Our track gangs move tools, fittings and test gear along closed track by hand.
We need a small battery-driven rail transfer cart, supplied as a bare chassis, that one person works while walking beside it.

1. Carry 500 kg spread evenly over the free deck. Leave at least 0.8 m² of deck free, no more than 250 mm above the floor or the railhead.
2. Run on 1,435 mm gauge with wheel backs 1,360 mm apart. Check rails begin 600 mm from the track's centre line and stand up to 30 mm above the railhead. Between them, nothing may hang below the railhead. The cart must not connect the two rails electrically.
3. Travel at 30 m/min, on the level and on 2% gradients.
4. Move only while the operator holds a control. Stop within 0.5 m at full load on wet rail, both normally and in an emergency.
5. Stay put when power fails. A dead cart must be pushable by hand, but never left free to roll.
6. Work an 8-hour shift at full load on one charge. Use 51.2 V nominal and a 1,000 W motor rating, to match our chargers and spares.
7. Weigh 100 kg without load; four people lift it off the track. It travels in a bay 1,600 mm long and 1,800 mm wide.
8. Work outdoors in rain and dust. The battery is exchanged at the trackside without tools.
9. We expect 60 a year, built to order, at a middle price.
10. We are a general fabrication shop: welding, machining (lathe work to 500 mm long), sheet work, sawing, painting and assembly. Outside suppliers offer castings, mouldings, extrusions, forgings, printed parts, circuit boards and catalogue drives.

**Design reasoning**

**1. What 500 kg asks of the wheels and the motor**

The cart itself comes to about 105 kg. I reckon with 114 kg, which leaves 9 kg for a second brake, so 614 kg rolls. Each wheel carries 614 × 9.81 / 4 = 1,506 N. Rolling resistance of 1% and a 2% climb take 614 × 9.81 × 0.03 = 181 N, or 18 N m on a 200 mm tread. Changing speed at 0.7 m/s² adds 430 N, or 43 N m.

**2. Machinery at the ends, load in the middle**

The deck is 1,200 mm long. Four ears, 1,300 mm across, reach the bearings; the waist between them is 1,000 mm wide. A full rectangle would add 1.6 kg of sheet for area that the load does not need.

The drive stands over one axle, and the battery and control cabinet over the other. This leaves about 1.0 m² free, centred almost midway between the axles. The cabinet overhangs the deck's end by 51 mm, still inside the handles' 84 mm.

Hanging the motor under the deck would free more area. But the frame's underside is only 146 mm above the railhead, and the motor with its terminal box upward is 139 mm high. That leaves 7 mm, or 36 mm with the box turned sideways, within reach of anything lying between the rails. So the motor goes on top, under a hood.

**3. A light frame that stays low**

The deck is 3 mm 5052 aluminium, about 11 kg; 2 mm steel would weigh 21 kg. It is stitch-welded to 6061 tubes 40 mm deep, and eight blind rivets also pass through it. The bearings bolt underneath, which puts the deck 211 mm above the floor and 189 mm above the railhead.

As a hard case, I put all 4,900 N in the waist and ignore the deck's help:

- Five lengthwise tubes, 25 × 40 × 2, share 2,450 × (465 − 165) mm = 735 N m. With 2,580 mm³ each, that is 57 MPa on average, and 71 MPa in the three inner ones, which take a quarter each.
- Each 40 × 40 × 4 cross tube takes 1,225 × (630 − 244) mm = 473 N m. Over 6,300 mm³, that is 75 MPa. Where the hood's 12.2 mm sleeve holes cut both walls, 4,710 mm³ remain and it is 100 MPa.

Beside a weld, 6061 keeps a yield of about 115 MPa. With 1.25 for rail joints, the holed section reaches 125 MPa in this hard case, which is too much.

**4. Wheels that keep the rails apart**

The wheels are cast PA6, 200 mm on the tread and 244 mm over the flange. Nylon separates the rail from all metal in the hub. Each weighs about 3.3 kg; the same shape in steel would weigh about 22 kg and join the rails.

Nylon alone would not hold a key, so a knurled C45 sleeve is pressed into each wheel. Three M6 screws in steel inserts secure it.

**5. Axles longer than the lathe**

An axle is 1,590 mm long and our lathe takes 500 mm. I weld turned S355 stubs into a 75 × 3 tube. The wheel load acts about 120 mm outside the bearing: 1,506 × 0.12 = 181 N m. With 1.25 for rail joints and 44 N m from side force, the axle sees 270 N m.

The tube's 11,750 mm³ gives ±23 MPa, a swing of 46 MPa at the welds against a fatigue limit of 52. The 30 mm bearing seat sees 102 MPa nominal, and an estimated 125 MPa at its notch against 150.

Greased, lip-sealed UCP206 pillow blocks carry the axles. Their static rating of about 11 kN covers the 1.9 kN wheel load and 2.1 kN chain pull together.

**6. Walking pace from a 1,000 W motor**

The controller limits the motor to 2,400 rpm and 25 A. A 20:1 planetary gearhead and a 14:35 chain give 50:1, so the axle turns at 48 rpm: 48 × π × 0.2 = 30.2 m/min. At the same motor speed, a 10:1 gearhead would give 60 m/min and need 0.72 m to stop on the same ramp.

Axle torque is 3.2 × 20 × 0.94 × 2.5 × 0.96 = 144 N m, against 61 N m for climbing and accelerating together. The gearhead delivers 60 N m of its rated 90. The 08B chain pulls 60 / 0.0285 = 2.1 kN and breaks at 17.8 kN. Slots and a jack bolt under the gear motor tension it.

The chain runs in a guard whose outer face lies 563 mm from the centre line, inboard of the check rails. The guard clears the railhead by 15 mm.

**7. Stopping when the hand lets go**

The direction switch springs to neutral and the controller slows the cart at 0.7 m/s²: 0.5² / 1.4 = 0.18 m. A timer opens the brake's feed 0.3 s after release, whatever the controller does. If the controller fails to slow, the cart still stops in 0.5 × 0.3 + 0.26 = 0.41 m; a timer set to 1.7 s would allow over 1 m. The price is that the brake closes at 0.29 m/s in every normal stop and wears faster. Its 8 × 50 / 0.1 = 4,000 N at the tread is more than the 3,012 N that the two driven wheels carry, so they lock and skid the last few centimetres, which can wear flats in the nylon.

The spring-applied 8 N m brake on the motor's tail outholds the motor's 3.2 N m. For a dead cart, a lever through the hood frees the brake only while it is held, and a switch blocks the drive meanwhile.

**8. Energy and a battery that lifts off**

Sixteen lithium iron phosphate cells hold 16 × 3.2 × 40 = 2,048 Wh. At an estimated mean of 130 W, four fifths of that lasts 12.6 hours. A 25 Ah pack would last 7.9 hours, and a 50 Ah pack would add 3 kg. The cells stand on 32 mm of foam, so the case has room for the 50 Ah size, which is 30 mm taller.

The case has two handles, four star knobs and two hand-screwed lead plugs. Channels over the cell vents lead to a relief vent in the case.

**9. Cables and rain**

Cabinet, battery and button box have foam gaskets. A gutter runs under the cabinet door, and the cabinet floor has two drains. Cables enter the cabinet through glands. The motor's three cables are tied together, clipped behind the hood, and dip through two grommets to reach the motor. A ribbed saddle takes the pull on the button box's cord.

**Making 60 a year**

- Frame tubes: sawn, and drilled where they take bolts or rivets. Only the ear and cross tubes need mitres.
- Deck, covers, boxes and brackets: laser-cut, with folds where needed. Corners get reliefs, and separate sides are welded on.
- Wheels: turned from cast blanks; 240 a year do not repay a finished mould.
- Stubs, hub sleeves and grips: turned, with the stubs' keyways milled and the sleeves' broached.
- Cell cover: milled from laminate, because its gas channels go only part way through.
- Foam and plastic sheets: laser-cut; the thick foam under the cells is sawn and drilled.
- Drive, bearings, controls and electrical units: bought.

**Assembly and service**

1. Weld the frame in a jig, stitch the deck on, then drill for and set the rivets.
2. Fit sprocket and bearings to the axles, bolt them under the frame, then add the wheels.
3. Bolt down the bracket and gear motor; close and tension the chain.
4. Build battery, cabinet and button box on the bench.
5. Fit them, plug in the motor and, with the isolator open, the battery; then tie and clip the cables.
6. Fit hood, guard and brake lever, then centre the lever's sliding cover.
7. Set the controller's limits and test with the wheels raised.

For service, the hood comes off once the brake lever is unscrewed and six bolts are out; two bolts free the guard. The button box lid comes away on one plug.

**Check against the brief**

- Payload: not shown yet, because of the 125 MPa against 115 at the cross tube's sleeve hole. Either the deck's help and the true spread must be reckoned in, with the welds' fatigue, or the tube needs thicker walls there. The axle welds have little spare for a heap over one axle.
- Free deck: met, about 1.0 m². The motor cables cross it in loose loops, so loads must stand clear of them or on battens. A crushed cable could short, and a crushed button box cord could set the cart moving: these, the battery leads and that cord need a fixed cover where they cross the deck, with the motor's led into the hood through a notch in its lower edge instead of below the deck. The cables' new ways have to be worked out so that the cord still reaches the operator and the battery plugs stay within reach; the cover may take 0.2 m² of deck.
- Deck height: met, 211 mm above the floor.
- Track fit: met, 1,360 mm between backs. The guard's 15 mm is small, and the cable loop under the deck is exposed until the cables enter through the hood's edge. Over the check rails, the lowest parts are the bearings' grease nipples, 57 mm above the railhead against 30 mm.
- Rail insulation: to be tested wet.
- Speed: met, 30.2 m/min.
- Gradient: met. Wet grip at 0.15 on one axle is 452 N against 181 N; a full-rate start needs 490 N on the level and 611 N on the climb, and will slip. The starting ramp must be cut to 0.3 m/s², which needs 184 + 181 = 365 N on the climb.
- Hold-to-run: missed while the button box cord lies uncovered, since a load that crushes it could set the cart moving. The switch itself springs back.
- Normal stop: 0.18 m calculated, to be tested wet. On a wet 2% descent the ramp needs 430 + 120 − 60 = 490 N against 452 N of grip, so the driven wheels will skid. A ramp of 0.5 m/s² must replace it: 307 + 120 − 60 = 367 N, and 0.5² / 1.0 = 0.25 m. If the controller fails to slow, the timer keeps the stop to 0.41 m by calculation, also to be tested wet. The brake locks the driven wheels at the end of every normal stop; how fast their treads wear flat is to be tested. In the timer's place, a speed monitor has to be worked out that drops the brake early only if the cart fails to slow.
- Emergency stop: about 0.26 m on a wet 2% descent, to be tested.
- Power failure: missed once the chain breaks; the motor's brake holds the cart only while the chain is whole. There is no second brake on an axle. The idle axle needs its own, spring-applied, with over 120 × 0.1 = 12 N m to hold a 2% slope; its stopping torque, hand release and weight have to be worked out.
- Pushing by hand: hold-to-release is met for the motor's brake only. One person must be able to hold the second brake free as well while pushing; the effort is to be tested.
- Shift: 12.6 hours estimated, or 10.6 with the second brake, to be tested.
- Voltage and motor rating: met, 51.2 V and 1,000 W.
- Mass: missed, about 105 kg. With the battery off it is about 87 kg, or 22 kg a handle. Hood, guard and cabinet are 1.2 mm aluminium, since steel would add about 6 kg, and 50 Ah cells would add about 3 kg; the other 5 kg and the second brake's weight must still be found. With 24 W more for that brake, as much as the motor's draws, the cells last 16 × 3.2 × 40 × 0.8 / 154 = 10.6 hours. The grips are 120 mm long: a broad hand in a glove takes about 95 + 15 = 110 mm, and an 85 mm grip would be 25 mm short.
- Transport bay: met, 1,368 × 1,590 mm.
- Rain and dust: to be tested.
- Battery exchange: met, without tools; opening the isolator first takes the cabinet's key.
- Volume: met; no piece needs its own mould or press tool.
- Price: not costed; material, bought units and shop hours must be added up before an offer.

**To do next**

The model below still lacks these changes, and all four items hold up its release.

1. Size the second brake, then try it and the speed monitor on a wet descent.
2. Lay the cables anew and draw their cover.
3. Find the rest of the weight to be saved, and add up the mass again.
4. Settle the cross tube's strength, the gentler ramps and the speed monitor.

design.py (build123d, millimetres) builds the pieces and their assembly, and ends with product, the parts list, where each made piece names the folder of its shop programs. Its other words: bodies: what moves as one, the first standing still; joins: how the copies of a body hold; joints: a tree, each at 0 in the pose drawn; couples: gears, screws, belts and cables; rolls: how it runs on the floor; cables: drawn only; order: each copy with the way it comes from, and how far; show: about six seconds of the product at work; along: threaded on before the wire is fixed; slings: cloth or cord fast to two bodies; carries: the load of its use; yearly: how many are made in a year; spec: the ratings, loads, sizes and flows of such a product; drives: what moves each axis; tools: tool points with their payload; unit: two parts of one bought reducer or screw. Part 1 of 4:

FILE: design.py
"""Battery rail trolley, bare chassis: a welded aluminium deck on four nylon wheels, one axle chain-driven by a 48 V motor."""

import math

from build123d import *


UP = (Align.CENTER, Align.CENTER, Align.MIN)
DOWN = (Align.CENTER, Align.CENTER, Align.MAX)
OVER = Rot(180, 0, 0)
SIDES = (-1, 1)

# ---- Standard parts, by thread diameter
PITCH = {3: 0.5, 4: 0.7, 5: 0.8, 6: 1, 8: 1.25, 10: 1.5, 12: 1.75}
CLEAR = {3: 3.4, 4: 4.5, 5: 5.5, 6: 6.6, 8: 9, 10: 11, 12: 13.5}
CAP_HEAD = {5: (8.5, 4), 6: (10, 5), 8: (13, 6)}  # ISO 4762: diameter, key
BUTTON_HEAD = {5: (9.5, 2.75, 3), 6: (10.5, 3.3, 4)}  # ISO 7380: diameter, height, key
PAN_HEAD = {3: (5.6, 2.4), 4: (8, 3.1), 5: (9.5, 3.7)}  # ISO 7045: diameter, height
HEX_HEAD = {6: (10, 4), 10: (16, 6.4), 12: (18, 7.5)}  # ISO 4017: across flats, height
FLANGE_HEAD = {8: (13, 8.1, 18), 10: (15, 9.2, 22.3)}  # DIN 6921: across flats, height, flange
FLANGE_NUT = {5: (8, 5, 11.8), 6: (10, 6, 14.2), 12: (18, 12, 26)}  # DIN 6923: across flats, height, flange
CLINCH = {3: (4.2, 6.3, 1.5), 4: (5.4, 7.9, 2), 5: (6.4, 8.7, 2), 6: (8.7, 11, 4)}  # clinch nut: shank, body, height
STANDOFF = {3: 4.2}  # clinch standoff: outside
WASHER_M5, WASHER_M12 = (5.3, 10, 1), (13, 24, 2.5)  # ISO 7089
GLAND = {16: (19, 23, 7, 10, 22, 5), 20: (25, 27, 8, 13, 26, 6)}  # spanner, height, thread length, cable, locknut's spanner and height

# ---- Wheels; z runs outward from a wheel's back
BACK_Y = 680  # half of the 1360 back-to-back size for 1435 gauge
WHEEL_W = 100
TREAD_D = 200
TREAD_CONE = 1 / 20
FLANGE_D = 244
FLANGE_TIP_W, FLANGE_ROOT_W = 26, 37
FLANGE_R, THROAT_R, RIM_R = 7, 10, 4
DISH_D, DISH_DEEP, DISH_R, DISH_EDGE = 148, 20, 4, 3  # recess in the outer face
BOSS_D, BOSS_EDGE = 80, 1.5
WELL_D, WELL_FLOOR_D, WELL_DEEP = 156, 136, 28  # recess in the back
SLEEVE_D, SLEEVE_PRESS = 40, 0.08
KNURL, KNURL_RISE = (10, 72), 0.35  # a straight knurl on the sleeve: from, to, and how far its crests stand in the nylon, which heat and damp widen by 0.15 a side
SLEEVE_MOUTH = (31, 25)  # takes the stub's shoulder close under the rail's line, where it is bent least: diameter, depth
SLEEVE_FLANGE_D, SLEEVE_FLANGE_T = 70, 6
SLEEVE_L = WHEEL_W - WELL_DEEP + SLEEVE_FLANGE_T
HUB_PCD, HUB_SCREWS, HUB_TAP, HUB_DRILL = 58, 3, 17, 22  # M6 screws from sleeve to wheel
HUB_INSERT = (10, 14)  # their steel threads in the nylon: outer thread, length
WHEEL_WASHER = (25, 42, 2)
WHEEL_NUT_D, WHEEL_NUT_H = 40, 10
LEAD = 1  # lead-in chamfer of bores and shaft ends

# ---- Pillow block UCP206
BLOCK_H, BLOCK_TOP, BLOCK_BODY = 42.9, 84, 31
BLOCK_FOOT = (165, 48, 17)
BLOCK_BOLTS, BLOCK_SLOT = 121, (21, 17)
INSERT_D, INSERT_W = 62, 19
RACE = (6, 9)  # the row of balls: height, width
RING_D, RING_L, RING_SHORT, RING_GRUB = 39.7, 38.1, 15.9, 5

# ---- Frame
DECK_L, DECK_W, DECK_T = 1200, 1300, 3
WAIST_L, WAIST_W = 660, 1000
DECK_CORNER_R = 3
AXLE_X, AXLE_Z = 465, FLANGE_D / 2
TUBE_H = 40
HEAVY_W, HEAVY_WALL = 40, 4  # cross and ear tubes
LIGHT_W, LIGHT_WALL = 25, 2  # end, long and bay tubes
TUBE_R = 1
LONG_TUBES = 3  # between the two side tubes that edge the waist
PAD_L, PAD_W = 175, 48
CRUSH_D, CRUSH_WALL, CRUSH_HOLE = 20, 3, 20.25
HOOD_SLEEVE_D, HOOD_SLEEVE_TAP, HOOD_SLEEVE_HOLE = 12, 20, 12.2  # tapped M6
BEARER_W, BEARER_T = 40, 15
FRAME_Z = AXLE_Z + BLOCK_H + DECK_T
DECK_Z = FRAME_Z + TUBE_H + DECK_T
END_X, CROSS_X, EAR_Y = (DECK_L - LIGHT_W) / 2, (WAIST_L + HEAVY_W) / 2, (DECK_W - HEAVY_W) / 2
BAY_L = (DECK_L - WAIST_L) / 2 - LIGHT_W - HEAVY_W
BAY_X = CROSS_X + (HEAVY_W + BAY_L) / 2
EAR_ENDS = (CROSS_X - AXLE_X, END_X - LIGHT_W / 2 - AXLE_X)  # from the axle
RIVET_Y, RIVET = (-630, -315, 0, 630), (4.8, 10.1, 2, 6)  # blind rivets along the deck's edge, none under the cabinet: shank, head, its height, set tail
WAIST_RIVETS = WAIST_L - 24  # between the two on each edge of the waist
RIVET_HOLE = 4.9  # drilled through deck and tube in one, once they are welded
CABLE_HOLES = [(-263, -77), (-397, -110)]  # the second lies under the hood
CLIP_AT, CLIP_TURN, CLIP_W, CLIP_T, CLIP_REACH = (-415, 240), 4, 15, 1.5, 25  # holds the motor's cables to the deck, behind the hood
DECK_GROMMET = (40, 32, 48, DECK_T)  # hole, bore, flange, panel
VENT, VENT_PITCH, VENTS = (70, 8), 20, 5  # cooling slots under the motor and in the hood's far end

# ---- Carrying handles
LUG_T, LUG_OUT, LUG_DROP, LUG_TIP_R, LUG_HEEL = 10, 62, 62, 22, 60
GRIP_Y, GRIP_L, GRIP_D = 540, 120, 35  # long enough for a gloved hand; the chain guard's foot lies between two lugs
GRIP_SPIGOT, GRIP_PROUD, GRIP_BORE = 28, 1.5, 10

# ---- Axles: a tube with a turned stub welded into each end, since the lathe takes 500 at most
# Under full load an axle carries 181 N m; 1.25 times that for rail joints, and 44 N m of side force, make 270. The welds then swing through 46 MPa a turn (limit 52, class 71),
# and the stubs' notches see +-125 MPa at the bearing, +-120 at the collar and +-105 at the wheel's seat (limit 150)
AXLE_D, AXLE_WALL, AXLE_L = 75, 3, 1160
SPROCKET_ROOM = 68  # the drive stub is so much longer, and its tube shorter, which keeps chain and guard inboard of a check rail
SPIGOT_D, SPIGOT_L, COLLAR_L = 68.7, 12, 18
ROOT_GAP, WELD_BEVEL = 3, (AXLE_D - SPIGOT_D) / 2  # the groove is open down to the spigot, which backs a weld through the whole wall
SPIGOT_BORE = (60, SPIGOT_L + ROOT_GAP)
COLLAR_R, BLEND_R, SHOULDER_R = 2, 12, 0.8  # at the collar, behind the bearing, and at the wheel's seat
SPROCKET_SEAT, BEARING_SEAT, WHEEL_SEAT = 35, 30, 25
SEAT_PLAY = 0.02  # comes off each seat
THREAD_D, THREAD_PITCH, THREAD_L = 24, 1.5, 17
CENTRE_DEEP, CENTRE_ANGLE = 4.5, 60  # centre hole in the shaft's end
THREAD_RELIEF, RELIEF_D = 3, 21.7
WHEEL_KEY, SPROCKET_KEY = (8, 7, 36, 4), (10, 8, 28, 5)  # DIN 6885 A: width, height, length, depth in the shaft
PINION_KEY, MOTOR_KEY = (6, 6, 25, 3.5), (6, 6, 20, 3.5)
KEY_ROOM = 0.3  # over a key, in the hub
# Stations along a stub, from the end of the idle axle's tube
RING_AT = EAR_Y - RING_SHORT - AXLE_L / 2
WHEEL_AT = BACK_Y - AXLE_L / 2
SLEEVE_AT = WHEEL_AT + WELL_DEEP - SLEEVE_FLANGE_T
SHOULDER_AT = SLEEVE_AT + SLEEVE_MOUTH[1]
FACE_AT = WHEEL_AT + WHEEL_W
THREAD_AT = FACE_AT - 2
STUB_END = THREAD_AT + THREAD_L
SPROCKET_AT = COLLAR_L - SPROCKET_ROOM
WHEEL_KEY_AT, SPROCKET_KEY_AT = SHOULDER_AT + 26, SPROCKET_AT + 21

# ---- Chain drive 08B-1
CHAIN_PITCH, CHAIN_LINKS, CHAIN_CENTRES = 12.7, 52, 169.3
ROLLER_D, ROLLER_W, INNER_LINK_W, CHAIN_PIN, CHAIN_W, PLATE_H, PLATE_T = 8.51, 7.75, 11.3, 4.45, 17, 11.8, 1.55
TOOTH_W = 7.2
PINION_TEETH, PINION_HUB, PINION_L = 14, 41, 28
SPROCKET_TEETH, SPROCKET_HUB, SPROCKET_L = 35, 60, 35
SET_SCREW_AT, SET_SCREW_L = 15, 8
CHAIN_Y = -(AXLE_L / 2 + SPROCKET_AT + TOOTH_W / 2)
CHAIN_HATCH = (150, 40, 8)  # opening in the deck

# ---- Motor, gearhead and brake; z runs from the gearhead's face toward the chain
MOTOR_Y, MOTOR_Z = -500, AXLE_Z + CHAIN_CENTRES
GEAR_RATIO = 20  # two stages, for the pace of an operator who walks beside the trolley
TOP_RPM, TOP_AMPS = 2400, 25  # the motor's speed and current, as the controller limits them
GEAR_FLANGE, GEAR_FLANGE_T, GEAR_PCD, GEAR_PILOT = 92, 14, 100, (60, 4)
GEAR_D, GEAR_L, ADAPTER_L = 86, 118, 30
OUTPUT_D, OUTPUT_L = 20, 40
MOTOR_D, MOTOR_L, MOTOR_FLANGE_T, MOTOR_PCD, MOTOR_PILOT = 110, 130, 10, 130, (95, 3)
MOTOR_SHAFT, MOTOR_SHAFT_OUT, MOTOR_TAIL = 19, 32, 30
STATOR_D, STATOR_L, ROTOR_D = 94, 60, 54
MOTOR_BEARING = (20, 42, 12)  # 6004
SHIELD_T = 16
JUNCTION, JUNCTION_AT = (96, 28, 50), (0, 70, -45)  # terminal box on the motor
SOCKET_PITCH, SOCKET_L = 32, 12
POWER_PLUG, SIGNAL_PLUG = (27, 50), (20, 42)  # diameter, length
BRAKE_D, BRAKE_L, BRAKE_PCD, BRAKE_SLEEVE = 103, 49.8, 90, 9
BRAKE_FLANGE, BRAKE_DISC, BRAKE_PLATE, BRAKE_GAP, BRAKE_HUB = 7, 7, 6, 0.2, (30, 20)
BRAKE_PIVOT, RELEASE_TURN = 32, 10  # hand release
LEVER_D, LEVER_BOSS, LEVER_THREAD, LEVER_REACH, LEVER_BALL = 8, 72, 12, 122, 25  # its lever screws in through the hood's left wall; boss and reach from the motor's axis
BRACKET_T, BRACKET_R = 6, 8
BRACKET_W, BRACKET_TOP_W, BRACKET_FOOT, BRACKET_H, BRACKET_KNEE = 180, 116, 122, 140, 40
BRACKET_BOLT_X, BRACKET_BOLT_Y = 75, (35, 95)
TENSION = (-2, 8)  # travel of the motor in the bracket's slots: down to close the chain, up for 2.3% of wear
JACK_L, JACK_NUT = 40, (16, 5)  # an M10 bolt under the gear motor lifts it and bears its weight
GUSSET_X, GUSSET_L, GUSSET_H = 52, 64, 100

# ---- Sheet covers: aluminium, but steel round the battery
SHEET, BEND_R = 1.2, 1.2
CORNER_GAP, CORNER_RELIEF = 0.4, 1
SLIP = 0.3  # between a lid and its box, a side
SEAL_T, SEAL_GAP, SEAL_W = 3, 2, 12  # foam under the battery's lid: free, fitted, width

HOOD_X, HOOD_Y = -463, -317.5
HOOD_L, HOOD_H, HOOD_TOP_W, HOOD_BASE_W, HOOD_FOOT_W = 585, 175, 156, 210, 270
HOOD_BOLT_X, HOOD_BOLT_PITCH = 122, 275
LEVER_ROOM = 3  # round the brake lever in the wall's window, wherever the chain's tension puts the motor
LEVER_COVER, LEVER_SLOT = (72, 44, 4), 11  # slides over that window, and is clamped with its slot about the lever: width, height, corner
LEVER_SCREWS, LEVER_SLIDE = 56, TENSION[1] - TENSION[0] + 2  # between the cover's two screws; its travel on them
GUARD_Y, GUARD_L, GUARD_R, GUARD_CORNER, GUARD_FOOT_W = -538, 48, 85, 45, 274  # under the axle sprocket
DRAIN_D, DRAIN_PITCH = 8, 24
GUARD_SLOT = AXLE_D + 8
BAFFLE_GAP, BAFFLE_TONGUE, BAFFLE_DROP = 3, 110, 10  # closes the frame's bay and the guard's slot over the axle on each side

# ---- Battery, about the middle of its floor
BATTERY_X, BATTERY_Y = 432.5, -312
BATTERY_W, BATTERY_L, BATTERY_H, BATTERY_RIM = 215, 300, 215, 18
BATTERY_WALL_H = BATTERY_H - SHEET - SEAL_GAP
LID_SCREW_DROP, LID_SCREW_X, LID_SCREW_Y = 10, 78, 55
FOOT, FOOT_KNOBS, FOOT_KNOB_OUT = (120, 34, 25, 2), 90, 21  # angles on the far and the right wall, held down by star knobs: length, width, height, thickness
STAR_D, STAR_H, STAR_HUB, STAR_STUD = 32, 21, (12, 10), 12  # DIN 6336
CHEST_X, CHEST_Z = 36, 163  # pivot of a folding handle
CHEST_PLATE, CHEST_OUT, BAIL_W, BAIL_DROP, BAIL_D = (86, 54, 1.5), 7.2, 78, 42, 6
BAIL_GRIP, BAIL_RIBS, BAIL_GROOVE = BAIL_W - 16, 6, (2.5, 1)  # its ribbed grip: length, ribs, width and depth between them
CHEST_SCREWS = [(-24, -16), (24, -16)]
CELL, CELL_ROW_X, CELLS_A_ROW, CELL_VENT = (95, 35, 120), 52.5, 8, (20, 12)
DIVIDER_T, DIVIDER_H = 0.5, CELL[2] - 0.5  # insulating sheet between two cells
CELL_PITCH, ROW_GAP = CELL[1] + DIVIDER_T, 2 * CELL_ROW_X - CELL[0]
SPACER_L, SPACER_WINDOW = 87.5, (55, 88)  # three fill the gap between the rows, and bear the side pads' push
POST_X, POST_D, POST_H = CELL_ROW_X - CELL_PITCH / 2, 14, 3  # cell terminals; one link fits along and across the rows
LINK_W, LINK_T = 16, 1.5
LINER_T, PAD_T, END_PAD_T, PAD_H = 32, 10, 10, 100  # insulating foam bed, which lifts the cells to their cover, and foam pads
COVER, COVER_WINDOW, LUG_WINDOW, COVER_R = (206, 286, 10), 20, 12, 6  # holds the cells down
GAS_WAY, GAS_HOLE = (22, 5), 16  # a channel under the cover along each row, and a hole over each cell's vent
TIE_Y, TIE_L, TIE_STUD, TIE_STANDOFF = (SPACER_L + ROW_GAP) / 2, 160, 10, (8, 20)  # a stud, a round coupling nut and a rod
TIE_SLEEVE_BORE = 8.4  # an insulating tube over them
BMS, BMS_Y, BMS_EARS = (60, 100, 15), 25, (34, 112)
FUSE_BASE, FUSE_Y, FUSE_POSTS, FUSE_EARS = (22, 50, 12), 20, 30, 32
SOCKET_X, SOCKET_Z, SOCKET_D = (28, 68, -18, -52, -86), 182, 16  # plus, minus, charger, its fuse and the relief vent, in the far end wall
CHARGE_FUSE_L = 34
CELL_TOP = SHEET + LINER_T + CELL[2]
COVER_TOP = CELL_TOP + COVER[2]

# ---- Control cabinet, about the middle of its floor
CABINET_X, CABINET_Y = 451, 235
CABINET_L, CABINET_W, CABINET_WALL_H = 400, 300, 185
SEAM, DOOR_H = 2, 17
CABINET_H = CABINET_WALL_H + SEAM + DOOR_H
LIP, UPSTAND = 14, 14.5  # gutter under the door
GASKET_W, GASKET_T = 12, 5
CABINET_STUDS = [(x, y) for x in (-150, 90) for y in (-85, 85)]  # M5, the largest that clinch in this sheet
CABINET_DRAINS = [(x, -40) for x in (-170, 105)]  # through floor and deck, between the frame's tubes
HINGE_X, HINGE, HINGE_KNUCKLE, HINGE_HOLES, DOOR_OPEN = 120, (50, 30, 1.5), 6, (9.5, 17), 110
STRAP_X, STRAP_Y, STRAP_Z, STRAP_W, STRAP_T = 170, -60, 172, 15, 1.2  # two straps hold the open door: their studs in door and front wall
STRAP_LEAD, STRAP_BENDS = 22, (25, 25, 8)  # as they hang in the shut cabinet
LOCK_Y, LOCK_D, LOCK_FLATS, LOCK_L, LOCK_CAM = -108, 19, 16, 20, 35
ENTRY_Y, ENTRY_Z = 30, 92  # cable entry in the left wall
BOND_AT = (45, 27)  # the cabinet's bonding screw, under that entry
ENTRY_PLATE, ENTRY_HOLE, ENTRY_SCREWS, GLAND_PITCH = (150, 100), (114, 68), (66, 82), (40, 38)
ENTRY_SEAL_T, ENTRY_GAP = 2, 1.4  # foam under the gland plate: free, fitted
PANEL_SPACER = (CLEAR[5], 10, 9)
PANEL, PANEL_STANDOFF, PANEL_SCREWS = (360, 260, 2), SHEET + PANEL_SPACER[2], (336, 236)  # mounting plate
PANEL_TOP = PANEL_STANDOFF + PANEL[2]
EAR_T = 3  # screw ears of the bought units
CONTROLLER, CONTROLLER_AT, CONTROLLER_EARS = (140, 110, 40), (90, 5), (154, 90)
CONTROLLER_POSTS, CONTROLLER_SOCKETS = [(-55, 20 * k) for k in range(-2, 3)], [(45, -25), (45, 28)]  # U, V, W, B-, B+; control, Hall
CONTACTOR, CONTACTOR_AT, CONTACTOR_EARS, CONTACTOR_POSTS = (56, 36, 56), (-30, 103), 70, [(-14, 0), (14, 0)]
ISOLATOR, ISOLATOR_AT, ISOLATOR_EARS, ISOLATOR_POSTS = (52, 50, 28), (105, 100), 66, [(-12, -12), (-12, 12)]
CONVERTER, CONVERTER_AT, CONVERTER_EARS = (74, 60, 30), (80, -93), 88
POST_RISE = 5  # of a terminal over its case
LINE_FUSE, LINE_FUSE_OUT = (10, 32), 42  # in the converter's feed, close to its terminal
BOARD, BOARD_AT, BOARD_SCREWS, BOARD_STANDOFF = (130, 80, 1.6), (-85, -85), (120, 70), 10
POLE_PITCH, HEADER_W, HEADER_H, PLUG_H, PLUG_GRIP = 5.08, 8.6, 12, 24, 0.04  # pluggable terminal blocks
HEADERS = {"J1": (3, 38, -28), "J2": (12, -5, 30), "J3": (2, 40, 30), "J4": (4, -52, 20), "J5": (8, -5 - POLE_PITCH, -30)}  # poles, x, y on the board
BOARD_PROPS = [(-12.5, -14), (-12.5, 14)]  # two more screws carry the long headers
CORES = ["DRIVE_FEED", "RUN", "METER_GND", "METER", "POT_GND", "WIPER", "POT_5V", "REVERSE", "FORWARD", "LATCH", "STOP_OK", "+24V"]  # of the white cord, by pole
LUG_TAB, LUG_REACH, LUG_BARREL = 1.2, 26, 8  # cable lug
TAG_TAB, TAG_REACH, TAG_BARREL = 0.8, 20, 4.5  # small ring terminal

# ---- Button box, about the middle of its floor; it lies loose on the battery
PENDANT_X, PENDANT_Y, PENDANT_TURN = 439, -217, -4
PENDANT_W, PENDANT_L, PENDANT_H, PENDANT_RIM = 185, 235, 96, 18
PENDANT_SCREW_Y, PENDANT_SCREW_DROP = 80, 10
CORD_Z, CORD_GROMMET = 29, (16, 10, 22, SHEET)
BRIDGE_W, BRIDGE_L, BRIDGE_NOTCH = 46, 30, (20, 6)  # welded to floor and front behind the grommet, it carries the cord's clamp
SADDLE, SADDLE_AT, SADDLE_SCREWS = (32, 14, 14), 19, 22  # that clamp: its size, from the front wall, between its screws
SADDLE_ARCH, SADDLE_RIB, SADDLE_RIB_PITCH, SADDLE_BITE = 11, 1.5, 4.5, 1.2  # three ribs squeeze the sheath by so much, against pull, push and twist
POWER_AT, KNOB_AT, SELECTOR_AT = (-45, -42), (2, -42), (45, -42)
BUTTONS_AT, STOP_AT, METER_AT = [(-25, 58), (10, 58)], (56, 58), (-14, 15)  # the stop lies over the battery's edge, so a push on it does not tip the box
CONTROL_D, CONTROL_HOLE, CONTROL_NOTCH = 22, 22.3, (3.2, 12.95)  # IEC 60947-5-1 panel hole
BEZEL_D, BEZEL_H, CAP_D, BUTTON_TRAVEL = 29.5, 9, 22.5, 4
CONTACTS, CONTACT_DEEP, CONTACT_POSTS = (30, 40), 48, (20, 28)
STOP_D, STOP_SKIRT, STOP_RISE, STOP_TRAVEL = 40, 34, 30, 5
SELECTOR_H, SELECTOR_TURN = 24, 45
KNOB_D, KNOB_H, POT_D, POT_DEEP, POT_BUSH, POT_SHAFT, POT_FLATS = 25, 16, 24, 10, 8, 6, 7.3
METER, METER_BODY, METER_SCREWS = (90, 34, 3), (62, 26, 20), 78
STRIP_Y, STRIP_SCREWS, STRIP_STANDOFF, STRIP_STEP = 96, 74, 8, 12  # under the lid, which comes away with all its wires once one plug is pulled
BOX_W, BOX_L, BOX_H = PENDANT_W - 2 * (SHEET + SLIP), PENDANT_L - 2 * (SHEET + SLIP), PENDANT_H - SHEET - SEAL_GAP

# ---- Cable diameters
MOTOR_CABLE, SIGNAL_CABLE, CORD, BATTERY_LEAD, POWER_WIRE = 13, 10, 10, 7.5, 6
BUNDLE_D = 25
CABLE_BEND = 3.3  # in diameters


# ======== Shared features

def folded(line, t=SHEET, r=BEND_R):
    """Section of a folded sheet. The line runs along one face, from edge to edge; the metal lies to its left."""
    near = [Vector(*p) for p in line]
    ways = [(b - a).normalized() for a, b in zip(near, near[1:])]
    lefts = [Vector(-w.Y, w.X) for w in ways]
    mitres = [lefts[0], *[(a + b) / (1 + a.dot(b)) for a, b in zip(lefts, lefts[1:])], lefts[-1]]
    far = [p + m * t for p, m in zip(near, mitres)]
    outside = [u.cross(v).Z > 0 for u, v in zip(ways, ways[1:])]
    with BuildSketch() as section:
        with BuildLine():
            FilletPolyline(*near, radius=[r + t * o for o in outside])
            FilletPolyline(*far, radius=[r + t * (not o) for o in outside])
            Line(near[0], far[0])
            Line(near[-1], far[-1])
        make_face()
    return section.sketch


def tray(length, width, height):
    """A sheet with four sides folded up, relieved at the corners."""
    relief = BEND_R + SHEET + CORNER_RELIEF
    with BuildPart() as pan:
        Box(length, width, height, align=UP)
        fillet(pan.edges().group_by(Axis.Z)[0], BEND_R + SHEET)
        with BuildPart(Plane.XY.offset(SHEET), mode=Mode.SUBTRACT) as room:
            Box(length - 2 * SHEET, width - 2 * SHEET, height, align=UP)
            fillet(room.edges().group_by(Axis.Z)[0], BEND_R)
        with GridLocations(length, width, 2, 2):
            Box(2 * relief, 2 * relief, 2 * relief, mode=Mode.SUBTRACT)
        with GridLocations(length - 2 * SHEET - CORNER_GAP, width, 2, 2):
            Box(CORNER_GAP, 2 * relief, height, align=UP, mode=Mode.SUBTRACT)
    return pan.part


def box_tube(length, width, wall):
    with BuildPart() as tube:
        with BuildSketch(Plane.YZ):
            RectangleRounded(width, TUBE_H, TUBE_R)
            Rectangle(width - 2 * wall, TUBE_H - 2 * wall, mode=Mode.SUBTRACT)
        extrude(amount=length / 2, both=True)
    return tube.part


def turned(*profile):
    """A body of revolution about z, from the corners (radius, z) of its half section."""
    with BuildPart() as body:
        with BuildSketch(Plane.XZ):
            Polygon(*profile, align=None)
        revolve(axis=Axis.Z)
    return body.part


def hexagon(flats, low, high):
    with BuildPart() as prism:
        with BuildSketch(Plane.XY.offset(low)):
            RegularPolygon(flats / 2, 6, major_radius=False)
        extrude(amount=high - low)
    return prism.part


def shaft_keyway(key, shaft_d, at):
    """The pocket for a key, on the +x side of a shaft along z."""
    width, height, length, deep = key
    with BuildPart() as pocket:
        with BuildSketch(Plane((shaft_d / 2 - deep, 0, at), x_dir=(0, 0, 1), z_dir=(1, 0, 0))):
            SlotOverall(length, width)
        extrude(amount=height)
    return pocket.part


def key_top(key, shaft_d):
    return shaft_d / 2 - key[3] + key[1]


def keyed_bore(key, shaft_d):
    """Section of a hub's bore, the keyway on +x."""
    with BuildSketch() as bore:
        Circle(shaft_d / 2)
        Rectangle(key_top(key, shaft_d) + KEY_ROOM, key[0], align=(Align.MIN, Align.CENTER))
    return bore.sketch


def facing(origin, out, x=None):
    """A place whose z points out; on a wall its y points up, unless x is given."""
    return Plane(origin, x_dir=x or Vector(0, 0, 1).cross(Vector(out)), z_dir=out).location


def grid(x_pitch, y_pitch, z=0, columns=2, rows=2):
    return [Pos((i - (columns - 1) / 2) * x_pitch, (j - (rows - 1) / 2) * y_pitch, z) for i in range(columns) for j in range(rows)]


def ring(pcd, count, start):
    return [Rot(0, 0, start + 360 * k / count) * Pos(pcd / 2, 0) for k in range(count)]


def on(place, spots, offset=Location()):
    """Spots given in a piece's or group's coordinates, as seen from where it is placed."""
    return [place * (s if isinstance(s, Location) else Pos(*s)) * offset for s in spots]


def up(height):
    return Pos(0, 0, height)


def behind(depth):
    """From a screw's seat to the nut on the far side."""
    return Pos(0, 0, -depth) * OVER


# ======== Places

ON_DECK = Pos(0, 0, DECK_Z)
TUBE_Z = FRAME_Z + TUBE_H / 2
HOOD_END_TUBE, END_TUBE = [Location((s * END_X, 0, TUBE_Z), (0, 0, 90 * s)) for s in SIDES]
HOOD_CROSS_TUBE, CROSS_TUBE = [Location((s * CROSS_X, 0, TUBE_Z), (0, 0, 90 * s)) for s in SIDES]
CORNERS = [(sx, sy) for sx in SIDES for sy in SIDES]  # hood end near and far, battery end near and far
EARS = [facing((sx * AXLE_X, sy * EAR_Y, TUBE_Z), (0, 0, -sx * sy), (sx, 0, 0)) for sx, sy in CORNERS]
BLOCKS = [facing((sx * AXLE_X, sy * EAR_Y, AXLE_Z + BLOCK_H), (0, 0, -1), (1, 0, 0)) for sx, sy in CORNERS]
BLOCK_HOLES = grid(BLOCK_BOLTS, 0, rows=1)
HUB_HOLES = ring(HUB_PCD, HUB_SCREWS, 60)
BLOCK_SPOTS = [spot for sx, sy in CORNERS for spot in on(Pos(sx * AXLE_X, sy * EAR_Y, DECK_Z), BLOCK_HOLES)]
STUBS = [facing((sx * AXLE_X, sy * AXLE_L / 2, AXLE_Z), (0, sy, 0), (0, 0, 1)) for sx, sy in CORNERS]
DRIVE_TUBE_L = AXLE_L - SPROCKET_ROOM
SIDE_TUBES = grid(0, WAIST_W - LIGHT_W, TUBE_Z, columns=1)
SIDE_RIVET_HOLES = grid(WAIST_RIVETS, 0, TUBE_H / 2, rows=1)
END_RIVETS = [Pos(END_X, y, DECK_Z) for y in RIVET_Y]
DECK_RIVETS = END_RIVETS + [spot for tube in SIDE_TUBES for spot in on(tube, SIDE_RIVET_HOLES, up(DECK_T))]
CLIP = Location((*CLIP_AT, DECK_Z), (0, 0, CLIP_TURN))
CLIP_SCREW = CLIP * Pos(-CLIP_REACH, 0)
GRIPS = [facing((sx * (DECK_L / 2 + LUG_OUT), sy * GRIP_Y, DECK_Z - LUG_DROP), (0, -sx, 0), (sx, 0, 0)) for sx, sy in CORNERS]

GEARHEAD = facing((-AXLE_X, MOTOR_Y, MOTOR_Z), (0, -1, 0))
MOTOR = GEARHEAD * Pos(0, 0, -GEAR_L)
KEY_UP = Rot(0, 0, 90)
BRAKE = MOTOR * Pos(0, 0, -MOTOR_L) * OVER
BRACKET = Pos(-AXLE_X, MOTOR_Y, DECK_Z)
BRACKET_HOLES = [(s * BRACKET_BOLT_X, y) for s in SIDES for y in BRACKET_BOLT_Y]
BEARERS = [Pos(-BAY_X, MOTOR_Y + y, DECK_Z - DECK_T - BEARER_T / 2) for y in BRACKET_BOLT_Y]
JACK = (0, BRACKET_BOLT_Y[1])
BEARER_HOLES = [(BAY_X - AXLE_X + k * BRACKET_BOLT_X, 0) for k in (-1, 0, 1)]
GEAR_HOLES, MOTOR_HOLES, BRAKE_HOLES = ring(GEAR_PCD, 4, 45), ring(MOTOR_PCD, 4, 45), ring(BRAKE_PCD, 3, 60)
MOTOR_SOCKETS = [Pos(k * SOCKET_PITCH, JUNCTION_AT[1], JUNCTION_AT[2] - JUNCTION[2] / 2) * OVER for k in (-1, 0, 1)]  # Hall, power, brake
CHAIN = facing((-AXLE_X, CHAIN_Y, MOTOR_Z), (0, -1, 0), (0, 0, -1))
PINION = facing((-AXLE_X, CHAIN_Y, MOTOR_Z), (0, 1, 0), (0, 0, 1))
SPROCKET = STUBS[0] * Pos(0, 0, SPROCKET_AT + TOOTH_W / 2)

HOOD = Pos(HOOD_X, HOOD_Y, DECK_Z)
HOOD_HOLES = grid(2 * HOOD_BOLT_X, HOOD_BOLT_PITCH, rows=3)
GUARD = Pos(-AXLE_X, GUARD_Y, AXLE_Z)
GUARD_BOLTS = on(Pos(HOOD_X, GUARD_Y, FRAME_Z), grid(2 * HOOD_BOLT_X, 0, rows=1), OVER)
BAFFLES = [GUARD * facing((0, s * (GUARD_L / 2 + BAFFLE_GAP + DECK_T / 2) + DECK_T / 2, 0), (0, -1, 0)) for s in SIDES]
ROOF_HALF, TOE_HALF = HOOD_TOP_W / 2 - SHEET, HOOD_BASE_W / 2 - SHEET
WALL_TOP, WALL_TOE = Vector(ROOF_HALF, 0, HOOD_H - 0.2), Vector(TOE_HALF, 0, 0)
WALL_OUT = (WALL_TOE - WALL_TOP).normalized().cross(Vector(0, 1, 0))
LEFT_WALL = HOOD * Rot(0, 0, 180)
RELEASE = LEFT_WALL.inverse() * BRAKE * up(BRAKE_PIVOT)
# Where the lever at rest leaves the left wall; x points the way that it is pulled
GATE = facing(WALL_TOE + (WALL_TOP - WALL_TOE) * (RELEASE.position.Z / WALL_TOP.Z) + WALL_OUT * SHEET + Vector(0, RELEASE.position.Y, 0), WALL_OUT, (0, -1, 0))
LEVER_THROW = round((GATE.position.X - RELEASE.position.X) * math.tan(math.radians(RELEASE_TURN)), 1)
LEVER_COVER_AT = GATE * Pos(LEVER_THROW / 2, 0)
LEVER_WINDOW = LEVER_COVER_AT * Pos(0, -sum(TENSION) / 2)  # about the middle of the motor's travel; y runs down the wall
LEVER_HOLES = grid(LEVER_SCREWS, 0, rows=1)
LEVER_SPOTS = on(LEFT_WALL * LEVER_WINDOW, LEVER_HOLES)

BATTERY = Pos(BATTERY_X, BATTERY_Y, DECK_Z)
BATTERY_ENDS = [facing((0, s * BATTERY_L / 2, 0), (0, s, 0)) for s in SIDES]
BATTERY_SIDES = [facing((s * BATTERY_W / 2, 0, 0), (s, 0, 0)) for s in SIDES]
END_SCREWS = [(k * LID_SCREW_X, BATTERY_H - LID_SCREW_DROP) for k in (-1, 0, 1)]
SIDE_SCREWS = [(s * LID_SCREW_Y, BATTERY_H - LID_SCREW_DROP) for s in SIDES]
LID_SCREWS = [s for wall in BATTERY_ENDS for s in on(wall, END_SCREWS)] + [s for wall in BATTERY_SIDES for s in on(wall, SIDE_SCREWS)]
FEET = [BATTERY_ENDS[1], BATTERY_SIDES[1] * Pos((BATTERY_L - FOOT[0]) / 2 - 10, 0)]
FOOT_HOLES = [Pos(s * FOOT_KNOBS / 2, 0, FOOT_KNOB_OUT) * Rot(-90, 0, 0) for s in SIDES]
KNOB_SPOTS = [spot for foot in FEET for spot in on(BATTERY * foot, FOOT_HOLES)]
BATTERY_LID = Pos(0, 0, BATTERY_H) * OVER
CHESTS = [wall * Pos(CHEST_X, CHEST_Z) for wall in BATTERY_ENDS]
CHEST_SPOTS = [s for chest in CHESTS for s in on(chest, CHEST_SCREWS)]
BATTERY_SOCKETS = [facing((x, BATTERY_L / 2, SOCKET_Z), (0, 1, 0)) for x in SOCKET_X]
TIES = grid(0, 2 * TIE_Y, columns=1)
CELL_Y = [(k - (CELLS_A_ROW - 1) / 2) * CELL_PITCH for k in range(CELLS_A_ROW)]
CELLS = [Location((s * CELL_ROW_X, y, SHEET + LINER_T), (0, 0, 180 * (k % 2))) for s in SIDES for k, y in enumerate(CELL_Y)]
LINKS = [Location((s * (CELL_ROW_X + POST_X * (-1) ** k), y + CELL_PITCH / 2), (0, 0, 90)) for s in SIDES for k, y in enumerate(CELL_Y[:-1])] + [Pos(0, CELL_Y[-1])]
DIVIDERS = [facing((s * CELL_ROW_X, y + CELL[1] / 2, SHEET + LINER_T), (0, 1, 0)) for s in SIDES for y in CELL_Y[:-1]]
SPACERS = [facing((-ROW_GAP / 2, 2 * k * TIE_Y, SHEET + LINER_T), (1, 0, 0)) for k in (-1, 0, 1)]
PACK_ENDS = [Location((s * (CELL_ROW_X - POST_X), CELL_Y[0]), (0, 0, 90)) for s in SIDES]  # plus, minus
BMS_AT, FUSE_AT = Pos(CELL_ROW_X, BMS_Y, COVER_TOP), Pos(-CELL_ROW_X, FUSE_Y, COVER_TOP)
COVER_SCREWS = on(BMS_AT, grid(*BMS_EARS)) + on(FUSE_AT, grid(FUSE_EARS, 0, rows=1))
FUSE_ENDS = [FUSE_AT * Location((0, s * FUSE_POSTS / 2, FUSE_BASE[2] + 1), (0, 0, 90 * s)) for s in SIDES]

CABINET = Pos(CABINET_X, CABINET_Y, DECK_Z)
CABINET_ENDS = [facing((s * CABINET_L / 2, 0, 0), (-s, 0, 0)) for s in SIDES]
DOOR = Pos(0, 0, CABINET_H) * OVER
HINGES = [facing((s * HINGE_X, CABINET_W / 2, CABINET_WALL_H + SEAM / 2), (0, 1, 0), (0, 0, 1)) for s in SIDES]
WALL_HINGE_HOLES, DOOR_HINGE_HOLES = [[h * Pos(side * HINGE_HOLES[0], s * HINGE_HOLES[1]) for h in HINGES for s in SIDES] for side in SIDES]
STRAP_ENDS = [facing((0, SHEET - CABINET_W / 2, STRAP_Z), (0, 1, 0)), facing((0, STRAP_Y, CABINET_H - SHEET), (0, 0, -1), (1, 0, 0))]
STRAPS = grid(2 * STRAP_X, 0, rows=1)
WALL_STRAP_STUDS, DOOR_STRAP_STUDS = [on(Location(), STRAPS, end) for end in STRAP_ENDS]
LOCK = Location((0, LOCK_Y, CABINET_H), (0, 0, -90))
ENTRY = facing((-CABINET_L / 2, ENTRY_Y, ENTRY_Z), (-1, 0, 0))
ENTRY_HOLES = grid(*ENTRY_SCREWS, columns=3)
BOND = facing((-CABINET_L / 2, *BOND_AT), (-1, 0, 0))
BRAKE_GLAND, MOTOR_GLAND, HALL_GLAND, CORD_GLAND, MINUS_GLAND, PLUS_GLAND = [Pos(-k * GLAND_PITCH[0], s * GLAND_PITCH[1] / 2, ENTRY_GAP + SHEET) for s in SIDES for k in (-1, 0, 1)]
SMALL_GLANDS = [BRAKE_GLAND, HALL_GLAND, CORD_GLAND, MINUS_GLAND, PLUS_GLAND]
CONTROLLER_ON, CONTACTOR_ON, ISOLATOR_ON, CONVERTER_ON = [Pos(*at, PANEL_TOP) for at in (CONTROLLER_AT, CONTACTOR_AT, ISOLATOR_AT, CONVERTER_AT)]
UNIT_SCREWS = on(CONTROLLER_ON, grid(*CONTROLLER_EARS)) + [s for at, ears in ((CONTACTOR_ON, CONTACTOR_EARS), (ISOLATOR_ON, ISOLATOR_EARS), (CONVERTER_ON, CONVERTER_EARS)) for s in on(at, grid(ears, 0, rows=1))]
BOARD_HOLES = grid(*BOARD_SCREWS) + on(Location(), BOARD_PROPS)
BOARD_ON = Pos(*BOARD_AT, PANEL_STANDOFF + BOARD_STANDOFF)
JACKS = {ref: BOARD_ON * Pos(x, y, BOARD[2]) for ref, (poles, x, y) in HEADERS.items()}
CONTROL_JACK, HALL_JACK = [CONTROLLER_ON * Pos(*at, CONTROLLER[2]) for at in CONTROLLER_SOCKETS]
# Each terminal's x points the way that its lug leaves
U_POST, V_POST, W_POST, MINUS_POST, PLUS_POST = [CONTROLLER_ON * Location((*at, CONTROLLER[2] + POST_RISE), (0, 0, 180)) for at in CONTROLLER_POSTS]
CONTACTOR_OUT, CONTACTOR_IN = [CONTACTOR_ON * Location((*at, CONTACTOR[2] + POST_RISE), (0, 0, turn)) for at, turn in zip(CONTACTOR_POSTS, (-90, 0))]
ISOLATOR_IN, ISOLATOR_OUT = [ISOLATOR_ON * Location((*at, ISOLATOR[2] + POST_RISE), (0, 0, 180)) for at in ISOLATOR_POSTS]
PLAIN_POSTS, TAPPED_POSTS, PRECHARGE_POSTS = [U_POST, V_POST, W_POST, PLUS_POST, ISOLATOR_IN], [ISOLATOR_OUT, MINUS_POST], [CONTACTOR_OUT, CONTACTOR_IN]
TAGS = on(Location(), TAPPED_POSTS, Location((0, 0, LUG_TAB), (0, 0, 180)))

PENDANT = Location((PENDANT_X, PENDANT_Y, DECK_Z + BATTERY_H), (0, 0, PENDANT_TURN))
PENDANT_LID = Pos(0, 0, PENDANT_H) * OVER
PENDANT_SCREWS = [facing((sx * PENDANT_W / 2, sy * PENDANT_SCREW_Y, PENDANT_H - PENDANT_SCREW_DROP), (sx, 0, 0)) for sx, sy in CORNERS]
BOX_SIDES = [facing((s * (BOX_W / 2 - SHEET), 0, 0), (s, 0, 0)) for s in SIDES]
CORD_HOLE = facing((0, -BOX_L / 2, CORD_Z), (0, -1, 0))
BRIDGE, BRIDGE_H = Pos(0, SHEET - BOX_L / 2, SHEET), CORD_Z - CORD / 2 - SHEET
SADDLE_ON, SADDLE_HOLES = Pos(0, SADDLE_AT, BRIDGE_H), grid(SADDLE_SCREWS, 0, rows=1)
SADDLE_SPOTS = on(PENDANT * BRIDGE * SADDLE_ON, SADDLE_HOLES)
POWER, KNOB, SELECTOR, STOP, METER_ON, START, HALT = [Pos(*at, PENDANT_H) for at in (POWER_AT, KNOB_AT, SELECTOR_AT, STOP_AT, METER_AT, *BUTTONS_AT)]
METER_HOLES = on(METER_ON, grid(METER_SCREWS, 0, rows=1))
STRIP = Location((0, STRIP_Y, PENDANT_H - STRIP_STANDOFF), (0, 180, 0))
STRIP_HOLES = on(STRIP, grid(STRIP_SCREWS, 0, rows=1))
STRIP_JACK = STRIP * Pos(0, STRIP_STEP / 3)


# ======== Frame

def deck_blank():
    with BuildPart() as deck:
        with BuildSketch() as outline:
            Rectangle(DECK_L, DECK_W)
            with GridLocations(0, DECK_W, 1, 2):
                Rectangle(WAIST_L, DECK_W - WAIST_W, mode=Mode.SUBTRACT)
            fillet(outline.vertices(), DECK_CORNER_R)
            with Locations((-AXLE_X, CHAIN_Y)):
                RectangleRounded(*CHAIN_HATCH, mode=Mode.SUBTRACT)
            with Locations((-AXLE_X, MOTOR_Y + GEAR_L + MOTOR_L * 0.7)):
                with GridLocations(0, VENT_PITCH, 1, VENTS):
                    SlotOverall(*VENT, mode=Mode.SUBTRACT)
        extrude(amount=DECK_T)
        for d, spots in ((CLEAR[12], BLOCK_SPOTS), (CLEAR[10], on(BRACKET, BRACKET_HOLES + [JACK])), (DECK_GROMMET[0], on(ON_DECK, CABLE_HOLES)), (CLEAR[6], on(HOOD, HOOD_HOLES)),
                         (CLEAR[5], on(CABINET, CABINET_STUDS)), (DRAIN_D, on(CABINET, CABINET_DRAINS)), (CLINCH[6][0], KNOB_SPOTS + [CLIP_SCREW])):
            with Locations(*on(ON_DECK.inverse(), spots)):
                Hole(d / 2)
    return deck.part


def make_deck():
    with BuildPart() as deck:
        add(deck_blank())
        with Locations(*on(ON_DECK.inverse(), DECK_RIVETS)):
            Hole(RIVET_HOLE / 2)
    return deck.part


def hood_holes_in(tube, side):
    """Where one row of the hood's bolts and a bolt of the chain guard enter a tube, in the tube's coordinates."""
    return [(tube.inverse() * spot).position for spot in on(HOOD, HOOD_HOLES) + GUARD_BOLTS if (spot.position.X - HOOD_X) * side > 0]


RIVET_HOLES = [(END_TUBE.inverse() * spot * up(-DECK_T)).position for spot in END_RIVETS]


def make_end_tube():
    with BuildPart() as tube:
        add(box_tube(DECK_W, LIGHT_W, LIGHT_WALL))
        with Locations(*RIVET_HOLES):
            Hole(RIVET_HOLE / 2, 2 * LIGHT_WALL)
    return tube.part


def make_hood_end_tube():
    with BuildPart() as tube:
        add(box_tube(DECK_W, LIGHT_W, LIGHT_WALL))
        with Locations(*hood_holes_in(HOOD_END_TUBE, -1)):
            Hole(HOOD_SLEEVE_HOLE / 2)
    return tube.part


def make_cross_tube():
    with BuildPart() as tube:
        add(box_tube(DECK_W + HEAVY_W, HEAVY_W, HEAVY_WALL))
        for s in SIDES:
            split(bisect_by=Plane((s * EAR_Y, 0, 0), z_dir=(-s, 1, 0)))  # mitred to the ear tubes
    return tube.part


def make_hood_cross_tube():
    with BuildPart() as tube:
        add(make_cross_tube())
        with Locations(*hood_holes_in(HOOD_CROSS_TUBE, 1)):
            Hole(HOOD_SLEEVE_HOLE / 2)
    return tube.part


def make_ear_tube():
    with BuildPart() as tube:
        add(box_tube(DECK_L / 2, HEAVY_W, HEAVY_WALL))
        split(bisect_by=Plane((EAR_ENDS[0], 0, 0), z_dir=(1, -1, 0)))
        split(bisect_by=Plane((EAR_ENDS[1], 0, 0), z_dir=(-1, 0, 0)))
        with Locations(*BLOCK_HOLES):
            Hole(CRUSH_HOLE / 2)
    return tube.part


def make_long_tube():
    return box_tube(WAIST_L, LIGHT_W, LIGHT_WALL)


def make_side_tube():
    with BuildPart() as tube:
        add(make_long_tube())
        with Locations(*SIDE_RIVET_HOLES):
            Hole(RIVET_HOLE / 2, 2 * LIGHT_WALL)
    return tube.part


def make_bay_tube():
    return box_tube(BAY_L, LIGHT_W, LIGHT_WALL)


def make_crush_sleeve():
    with BuildPart() as sleeve:
        Cylinder(CRUSH_D / 2, TUBE_H)
        Hole(CRUSH_D / 2 - CRUSH_WALL)
    return sleeve.part


def make_hood_sleeve():
    with BuildPart() as sleeve:
        Cylinder(HOOD_SLEEVE_D / 2, TUBE_H)
        Hole((6 - PITCH[6]) / 2)
        with Locations((0, 0, TUBE_H / 2)):
            Hole(6 / 2, HOOD_SLEEVE_TAP)  # M6
    return sleeve.part


def make_bearing_pad():
    with BuildPart() as pad:
        with BuildSketch():
            RectangleRounded(PAD_L, PAD_W, DECK_CORNER_R)
        extrude(amount=DECK_T)
        with Locations(*BLOCK_HOLES):
            Hole(CLEAR[12] / 2)
    return pad.part


def make_motor_bearer():
    with BuildPart() as bar:
        Box(BAY_L, BEARER_W, BEARER_T)
        with Locations(*BEARER_HOLES):
            Hole(10 / 2)  # M10
    return bar.part

def make_handle_lug():
    """About the grip's axis. Its back is one arc from the deck's edge into the round tip; its heel hooks under the end tube."""
    back_r = (LUG_OUT ** 2 + LUG_DROP ** 2 - LUG_TIP_R ** 2) / (2 * (LUG_DROP - LUG_TIP_R))
    root, under = Vector(-LUG_OUT, LUG_DROP), LUG_DROP - DECK_T - TUBE_H
    blend = Vector(LUG_OUT, back_r - LUG_DROP).normalized() * LUG_TIP_R
    heel = Vector(-LUG_OUT - LIGHT_W, LUG_DROP - LUG_HEEL)
    belly = heel.normalized().rotate(Axis.Z, math.degrees(math.acos(LUG_TIP_R / heel.length))) * LUG_TIP_R
    with BuildPart() as lug:
        with BuildSketch():
            with BuildLine():
                RadiusArc(root, blend, back_r)
                ThreePointArc(blend, (LUG_TIP_R, 0), belly)
                Polyline(belly, heel, (heel.X, under), (root.X, under), root)
            make_face()
        extrude(amount=LUG_T)
        Hole(GRIP_SPIGOT / 2 + 0.15)
    return lug.part


def make_handle_grip():
    with BuildPart() as grip:
        Cylinder(GRIP_SPIGOT / 2, GRIP_L + 2 * (LUG_T + GRIP_PROUD))
        chamfer(grip.edges().filter_by(GeomType.CIRCLE), LEAD)
        Cylinder(GRIP_D / 2, GRIP_L)
        Hole(GRIP_BORE / 2)
    return grip.part


# ======== Wheelsets

def wheel_outside():
    """Corners (radius, z, rounding) from the back over flange and tread to the outer face."""
    return [(FLANGE_D / 2, 0, FLANGE_R), (FLANGE_D / 2, FLANGE_TIP_W, FLANGE_R),
            (TREAD_D / 2 + TREAD_CONE * (WHEEL_W - FLANGE_ROOT_W), FLANGE_ROOT_W, THROAT_R), (TREAD_D / 2, WHEEL_W, RIM_R)]


def make_wheel():
    bore, outside = SLEEVE_D / 2, wheel_outside()
    with BuildPart() as wheel:
        with BuildSketch(Plane.XZ):
            with BuildLine():
                FilletPolyline((WELL_D / 2, 0), *[c[:2] for c in outside], (bore, WHEEL_W), radius=[c[2] for c in outside])
                Polyline((bore, WHEEL_W), (bore, WELL_DEEP + LEAD), (bore + LEAD, WELL_DEEP), (WELL_FLOOR_D / 2, WELL_DEEP), (WELL_D / 2, 0))
            make_face()
        revolve(axis=Axis.Z)
        with BuildSketch(Plane.XZ) as dish:
            Polygon((BOSS_D / 2 - BOSS_EDGE, WHEEL_W), (BOSS_D / 2, WHEEL_W - BOSS_EDGE), (BOSS_D / 2, WHEEL_W - DISH_DEEP), (DISH_D / 2, WHEEL_W - DISH_DEEP),
                    (DISH_D / 2, WHEEL_W - DISH_EDGE), (DISH_D / 2 + DISH_EDGE, WHEEL_W), align=None)
            fillet(dish.vertices().group_by(Axis.Y)[0], DISH_R)
        revolve(axis=Axis.Z, mode=Mode.SUBTRACT)
        with Locations(*on(up(WELL_DEEP), HUB_HOLES)):
            Cylinder(HUB_INSERT[0] / 2, HUB_TAP, align=UP, mode=Mode.SUBTRACT)  # M10
            Cylinder((HUB_INSERT[0] - PITCH[HUB_INSERT[0]]) / 2, HUB_DRILL, align=UP, mode=Mode.SUBTRACT)
    return wheel.part


def make_hub_sleeve():
    """Its knurl is rolled, and drawn at the plain diameter."""
    with BuildPart() as sleeve:
        Cylinder((SLEEVE_D + SLEEVE_PRESS) / 2, SLEEVE_L, align=UP)
        Cylinder(SLEEVE_FLANGE_D / 2, SLEEVE_FLANGE_T, align=UP)
        Hole(WHEEL_SEAT / 2)
        Cylinder(SLEEVE_MOUTH[0] / 2, SLEEVE_MOUTH[1], align=UP, mode=Mode.SUBTRACT)
        rims = sleeve.edges().filter_by(GeomType.CIRCLE).group_by(Axis.Z)
        chamfer(rims[0] + rims[-1], LEAD / 2)
        chamfer(sleeve.edges().filter_by(GeomType.CIRCLE).filter_by_position(Axis.Z, SLEEVE_MOUTH[1], SLEEVE_MOUTH[1]).sort_by(SortBy.RADIUS)[0], LEAD)  # clears the shoulder's radius
        with BuildSketch():
            add(keyed_bore(WHEEL_KEY, WHEEL_SEAT))
        extrude(amount=SLEEVE_L, mode=Mode.SUBTRACT)
        with Locations(*HUB_HOLES):
            Hole(CLEAR[6] / 2)
    return sleeve.part


def round_tube(length):
    with BuildPart() as tube:
        Cylinder(AXLE_D / 2, length)
        Hole(AXLE_D / 2 - AXLE_WALL)
    return tube.part


def make_axle_tube():
    return round_tube(AXLE_L)


def make_drive_tube():
    return round_tube(DRIVE_TUBE_L)


def stub_corners(back):
    """Corners (radius, z, rounding) from the thread's end to the collar's rim; the collar lies so far back."""
    thread, wheel, bearing, body, edge = THREAD_D / 2, (WHEEL_SEAT - SEAT_PLAY) / 2, (BEARING_SEAT - SEAT_PLAY) / 2, (SPROCKET_SEAT - SEAT_PLAY) / 2, LEAD / 2
    slope = math.radians(30)
    foot = RING_AT - BLEND_R * math.tan(slope / 2)  # the blend ends at the bearing's face; its grub screws hold the axle sideways
    return [(thread - LEAD, STUB_END, 0), (thread, STUB_END - LEAD, 0), (thread, THREAD_AT, 0), (wheel, THREAD_AT - edge, 0),
            (wheel, SHOULDER_AT, SHOULDER_R), (bearing - edge, SHOULDER_AT, 0), (bearing, SHOULDER_AT - edge, 0),
            (bearing, foot, BLEND_R), (body, foot - (body - bearing) / math.tan(slope), 0), (body, COLLAR_L - back, COLLAR_R), (AXLE_D / 2, COLLAR_L - back, 0)]


def stub_body(back):
    corners, spigot, root, end = stub_corners(back), SPIGOT_D / 2, ROOT_GAP - back, -SPIGOT_L - back
    centre = [(0, STUB_END - CENTRE_DEEP), (CENTRE_DEEP * math.tan(math.radians(CENTRE_ANGLE / 2)), STUB_END)]
    with BuildPart() as stub:
        with BuildSketch(Plane.XZ) as profile:
            Polygon(*centre, *[c[:2] for c in corners], (AXLE_D / 2, root + WELD_BEVEL), (spigot, root), (spigot, end + LEAD), (spigot - LEAD, end), (0, end), align=None)
            for r, z, rounding in corners:
                if rounding:
                    fillet(profile.vertices().sort_by_distance((r, z))[0], rounding)
        revolve(axis=Axis.Z)
        with Locations(behind(-end)):
            Hole(SPIGOT_BORE[0] / 2, SPIGOT_BORE[1])
        with BuildSketch(Plane.XY.offset(THREAD_AT)):  # the thread runs out here
            Circle(WHEEL_SEAT / 2)
            Circle(RELIEF_D / 2, mode=Mode.SUBTRACT)
        extrude(amount=THREAD_RELIEF, mode=Mode.SUBTRACT)
        add(shaft_keyway(WHEEL_KEY, WHEEL_SEAT, WHEEL_KEY_AT), mode=Mode.SUBTRACT)
    return stub.part


def make_axle_stub():
    return stub_body(0)


def make_drive_stub():
    with BuildPart() as stub:
        add(stub_body(SPROCKET_ROOM))
        add(shaft_keyway(SPROCKET_KEY, SPROCKET_SEAT, SPROCKET_KEY_AT), mode=Mode.SUBTRACT)
    return stub.part


def make_wheel_nut():
    with BuildPart() as nut:
        Cylinder(WHEEL_NUT_D / 2, WHEEL_NUT_H, align=UP)
        chamfer(nut.edges().group_by(Axis.Z)[-1], 2)
        with PolarLocations(WHEEL_NUT_D / 2, 4, 45):
            Box(5, 5, WHEEL_NUT_H, align=UP, mode=Mode.SUBTRACT)  # for a slotted socket
        Hole(THREAD_D / 2)
    return nut.part


def make_hub_insert():
    with BuildPart() as insert:
        Cylinder(HUB_INSERT[0] / 2, HUB_INSERT[1], align=UP)
        chamfer(insert.edges().group_by(Axis.Z)[-1], LEAD)
        Hole(6 / 2)
    return insert.part


def make_block_housing():
    hub, (length, width, foot) = BLOCK_TOP - BLOCK_H, BLOCK_FOOT
    with BuildPart() as housing:
        with BuildSketch():
            RectangleRounded(length, width, 0.3 * width)
            with Locations(*BLOCK_HOLES):
                SlotOverall(*BLOCK_SLOT, mode=Mode.SUBTRACT)
        extrude(amount=foot)
        with BuildSketch(Plane.XZ):
            with Locations((0, BLOCK_H)):
                Circle(hub)
            Polygon((-1.12 * hub, foot / 2), (1.12 * hub, foot / 2), (hub, BLOCK_H), (-hub, BLOCK_H), align=None)
        extrude(amount=BLOCK_BODY / 2, both=True)
        with Locations(Location((0, 0, BLOCK_H), (0, 30, 0))):  # grease nipple
            Cylinder(3.5, hub + 3, align=UP)
            Cylinder(2.2, hub + 7, align=UP)
        with Locations(Location((0, 0, BLOCK_H), (90, 0, 0))):
            Sphere(INSERT_D / 2 + 0.05, mode=Mode.SUBTRACT)  # the insert swivels in this seat
            Cylinder(INSERT_D / 2 - 2.5, width, mode=Mode.SUBTRACT)
        Box(1.7 * hub, width - 14, 0.6 * foot, mode=Mode.SUBTRACT)
    return housing.part


def make_block_outer_ring():
    with BuildPart() as outer:
        Sphere(INSERT_D / 2)
        Cylinder(INSERT_D, INSERT_W, mode=Mode.INTERSECT)
        Hole(RING_D / 2 + 0.05)
        Cylinder(RING_D / 2 + RACE[0] + 0.05, RACE[1] + 0.1, mode=Mode.SUBTRACT)
        with Locations((0, 0, -INSERT_W / 2), (0, 0, INSERT_W / 2)):
            Cylinder(0.2 * RING_D + 0.3 * INSERT_D, 2.4, mode=Mode.SUBTRACT)  # the lip seals lie a little deep
    return outer.part


GRUBS = [Rot(0, 0, turn) * facing((0, 0, RING_L - RING_GRUB), (1, 0, 0)) for turn in (120, 240)]


def make_block_inner_ring():
    with BuildPart() as inner:
        Cylinder(RING_D / 2, RING_L, align=UP)
        chamfer(inner.edges().filter_by(GeomType.CIRCLE), 0.6)
        with Locations((0, 0, RING_SHORT)):
            Cylinder(RING_D / 2 + RACE[0], RACE[1])
        Hole(BEARING_SEAT / 2)
        with Locations(*GRUBS):
            Cylinder(6 / 2, RING_D, align=UP, mode=Mode.SUBTRACT)
    return inner.part


# ======== Drive

def pitch_radius(teeth):
    return CHAIN_PITCH / 2 / math.sin(math.pi / teeth)


CHAIN_LEAN = math.degrees(math.asin((pitch_radius(SPROCKET_TEETH) - pitch_radius(PINION_TEETH)) / CHAIN_CENTRES))
CHAIN_RUN = CHAIN_CENTRES * math.cos(math.radians(CHAIN_LEAN)) / CHAIN_PITCH  # a straight run, in pitches
# Where a roller lies on each sprocket, in degrees from its keyway
PINION_GAP, SPROCKET_GAP = 90 - CHAIN_LEAN, CHAIN_LEAN - 90 - (-CHAIN_RUN % 1) * 360 / SPROCKET_TEETH
SET_SCREWS = [facing((0, 0, SET_SCREW_AT), out) for out in ((1, 0, 0), (0, 1, 0))]  # on the key, on the shaft
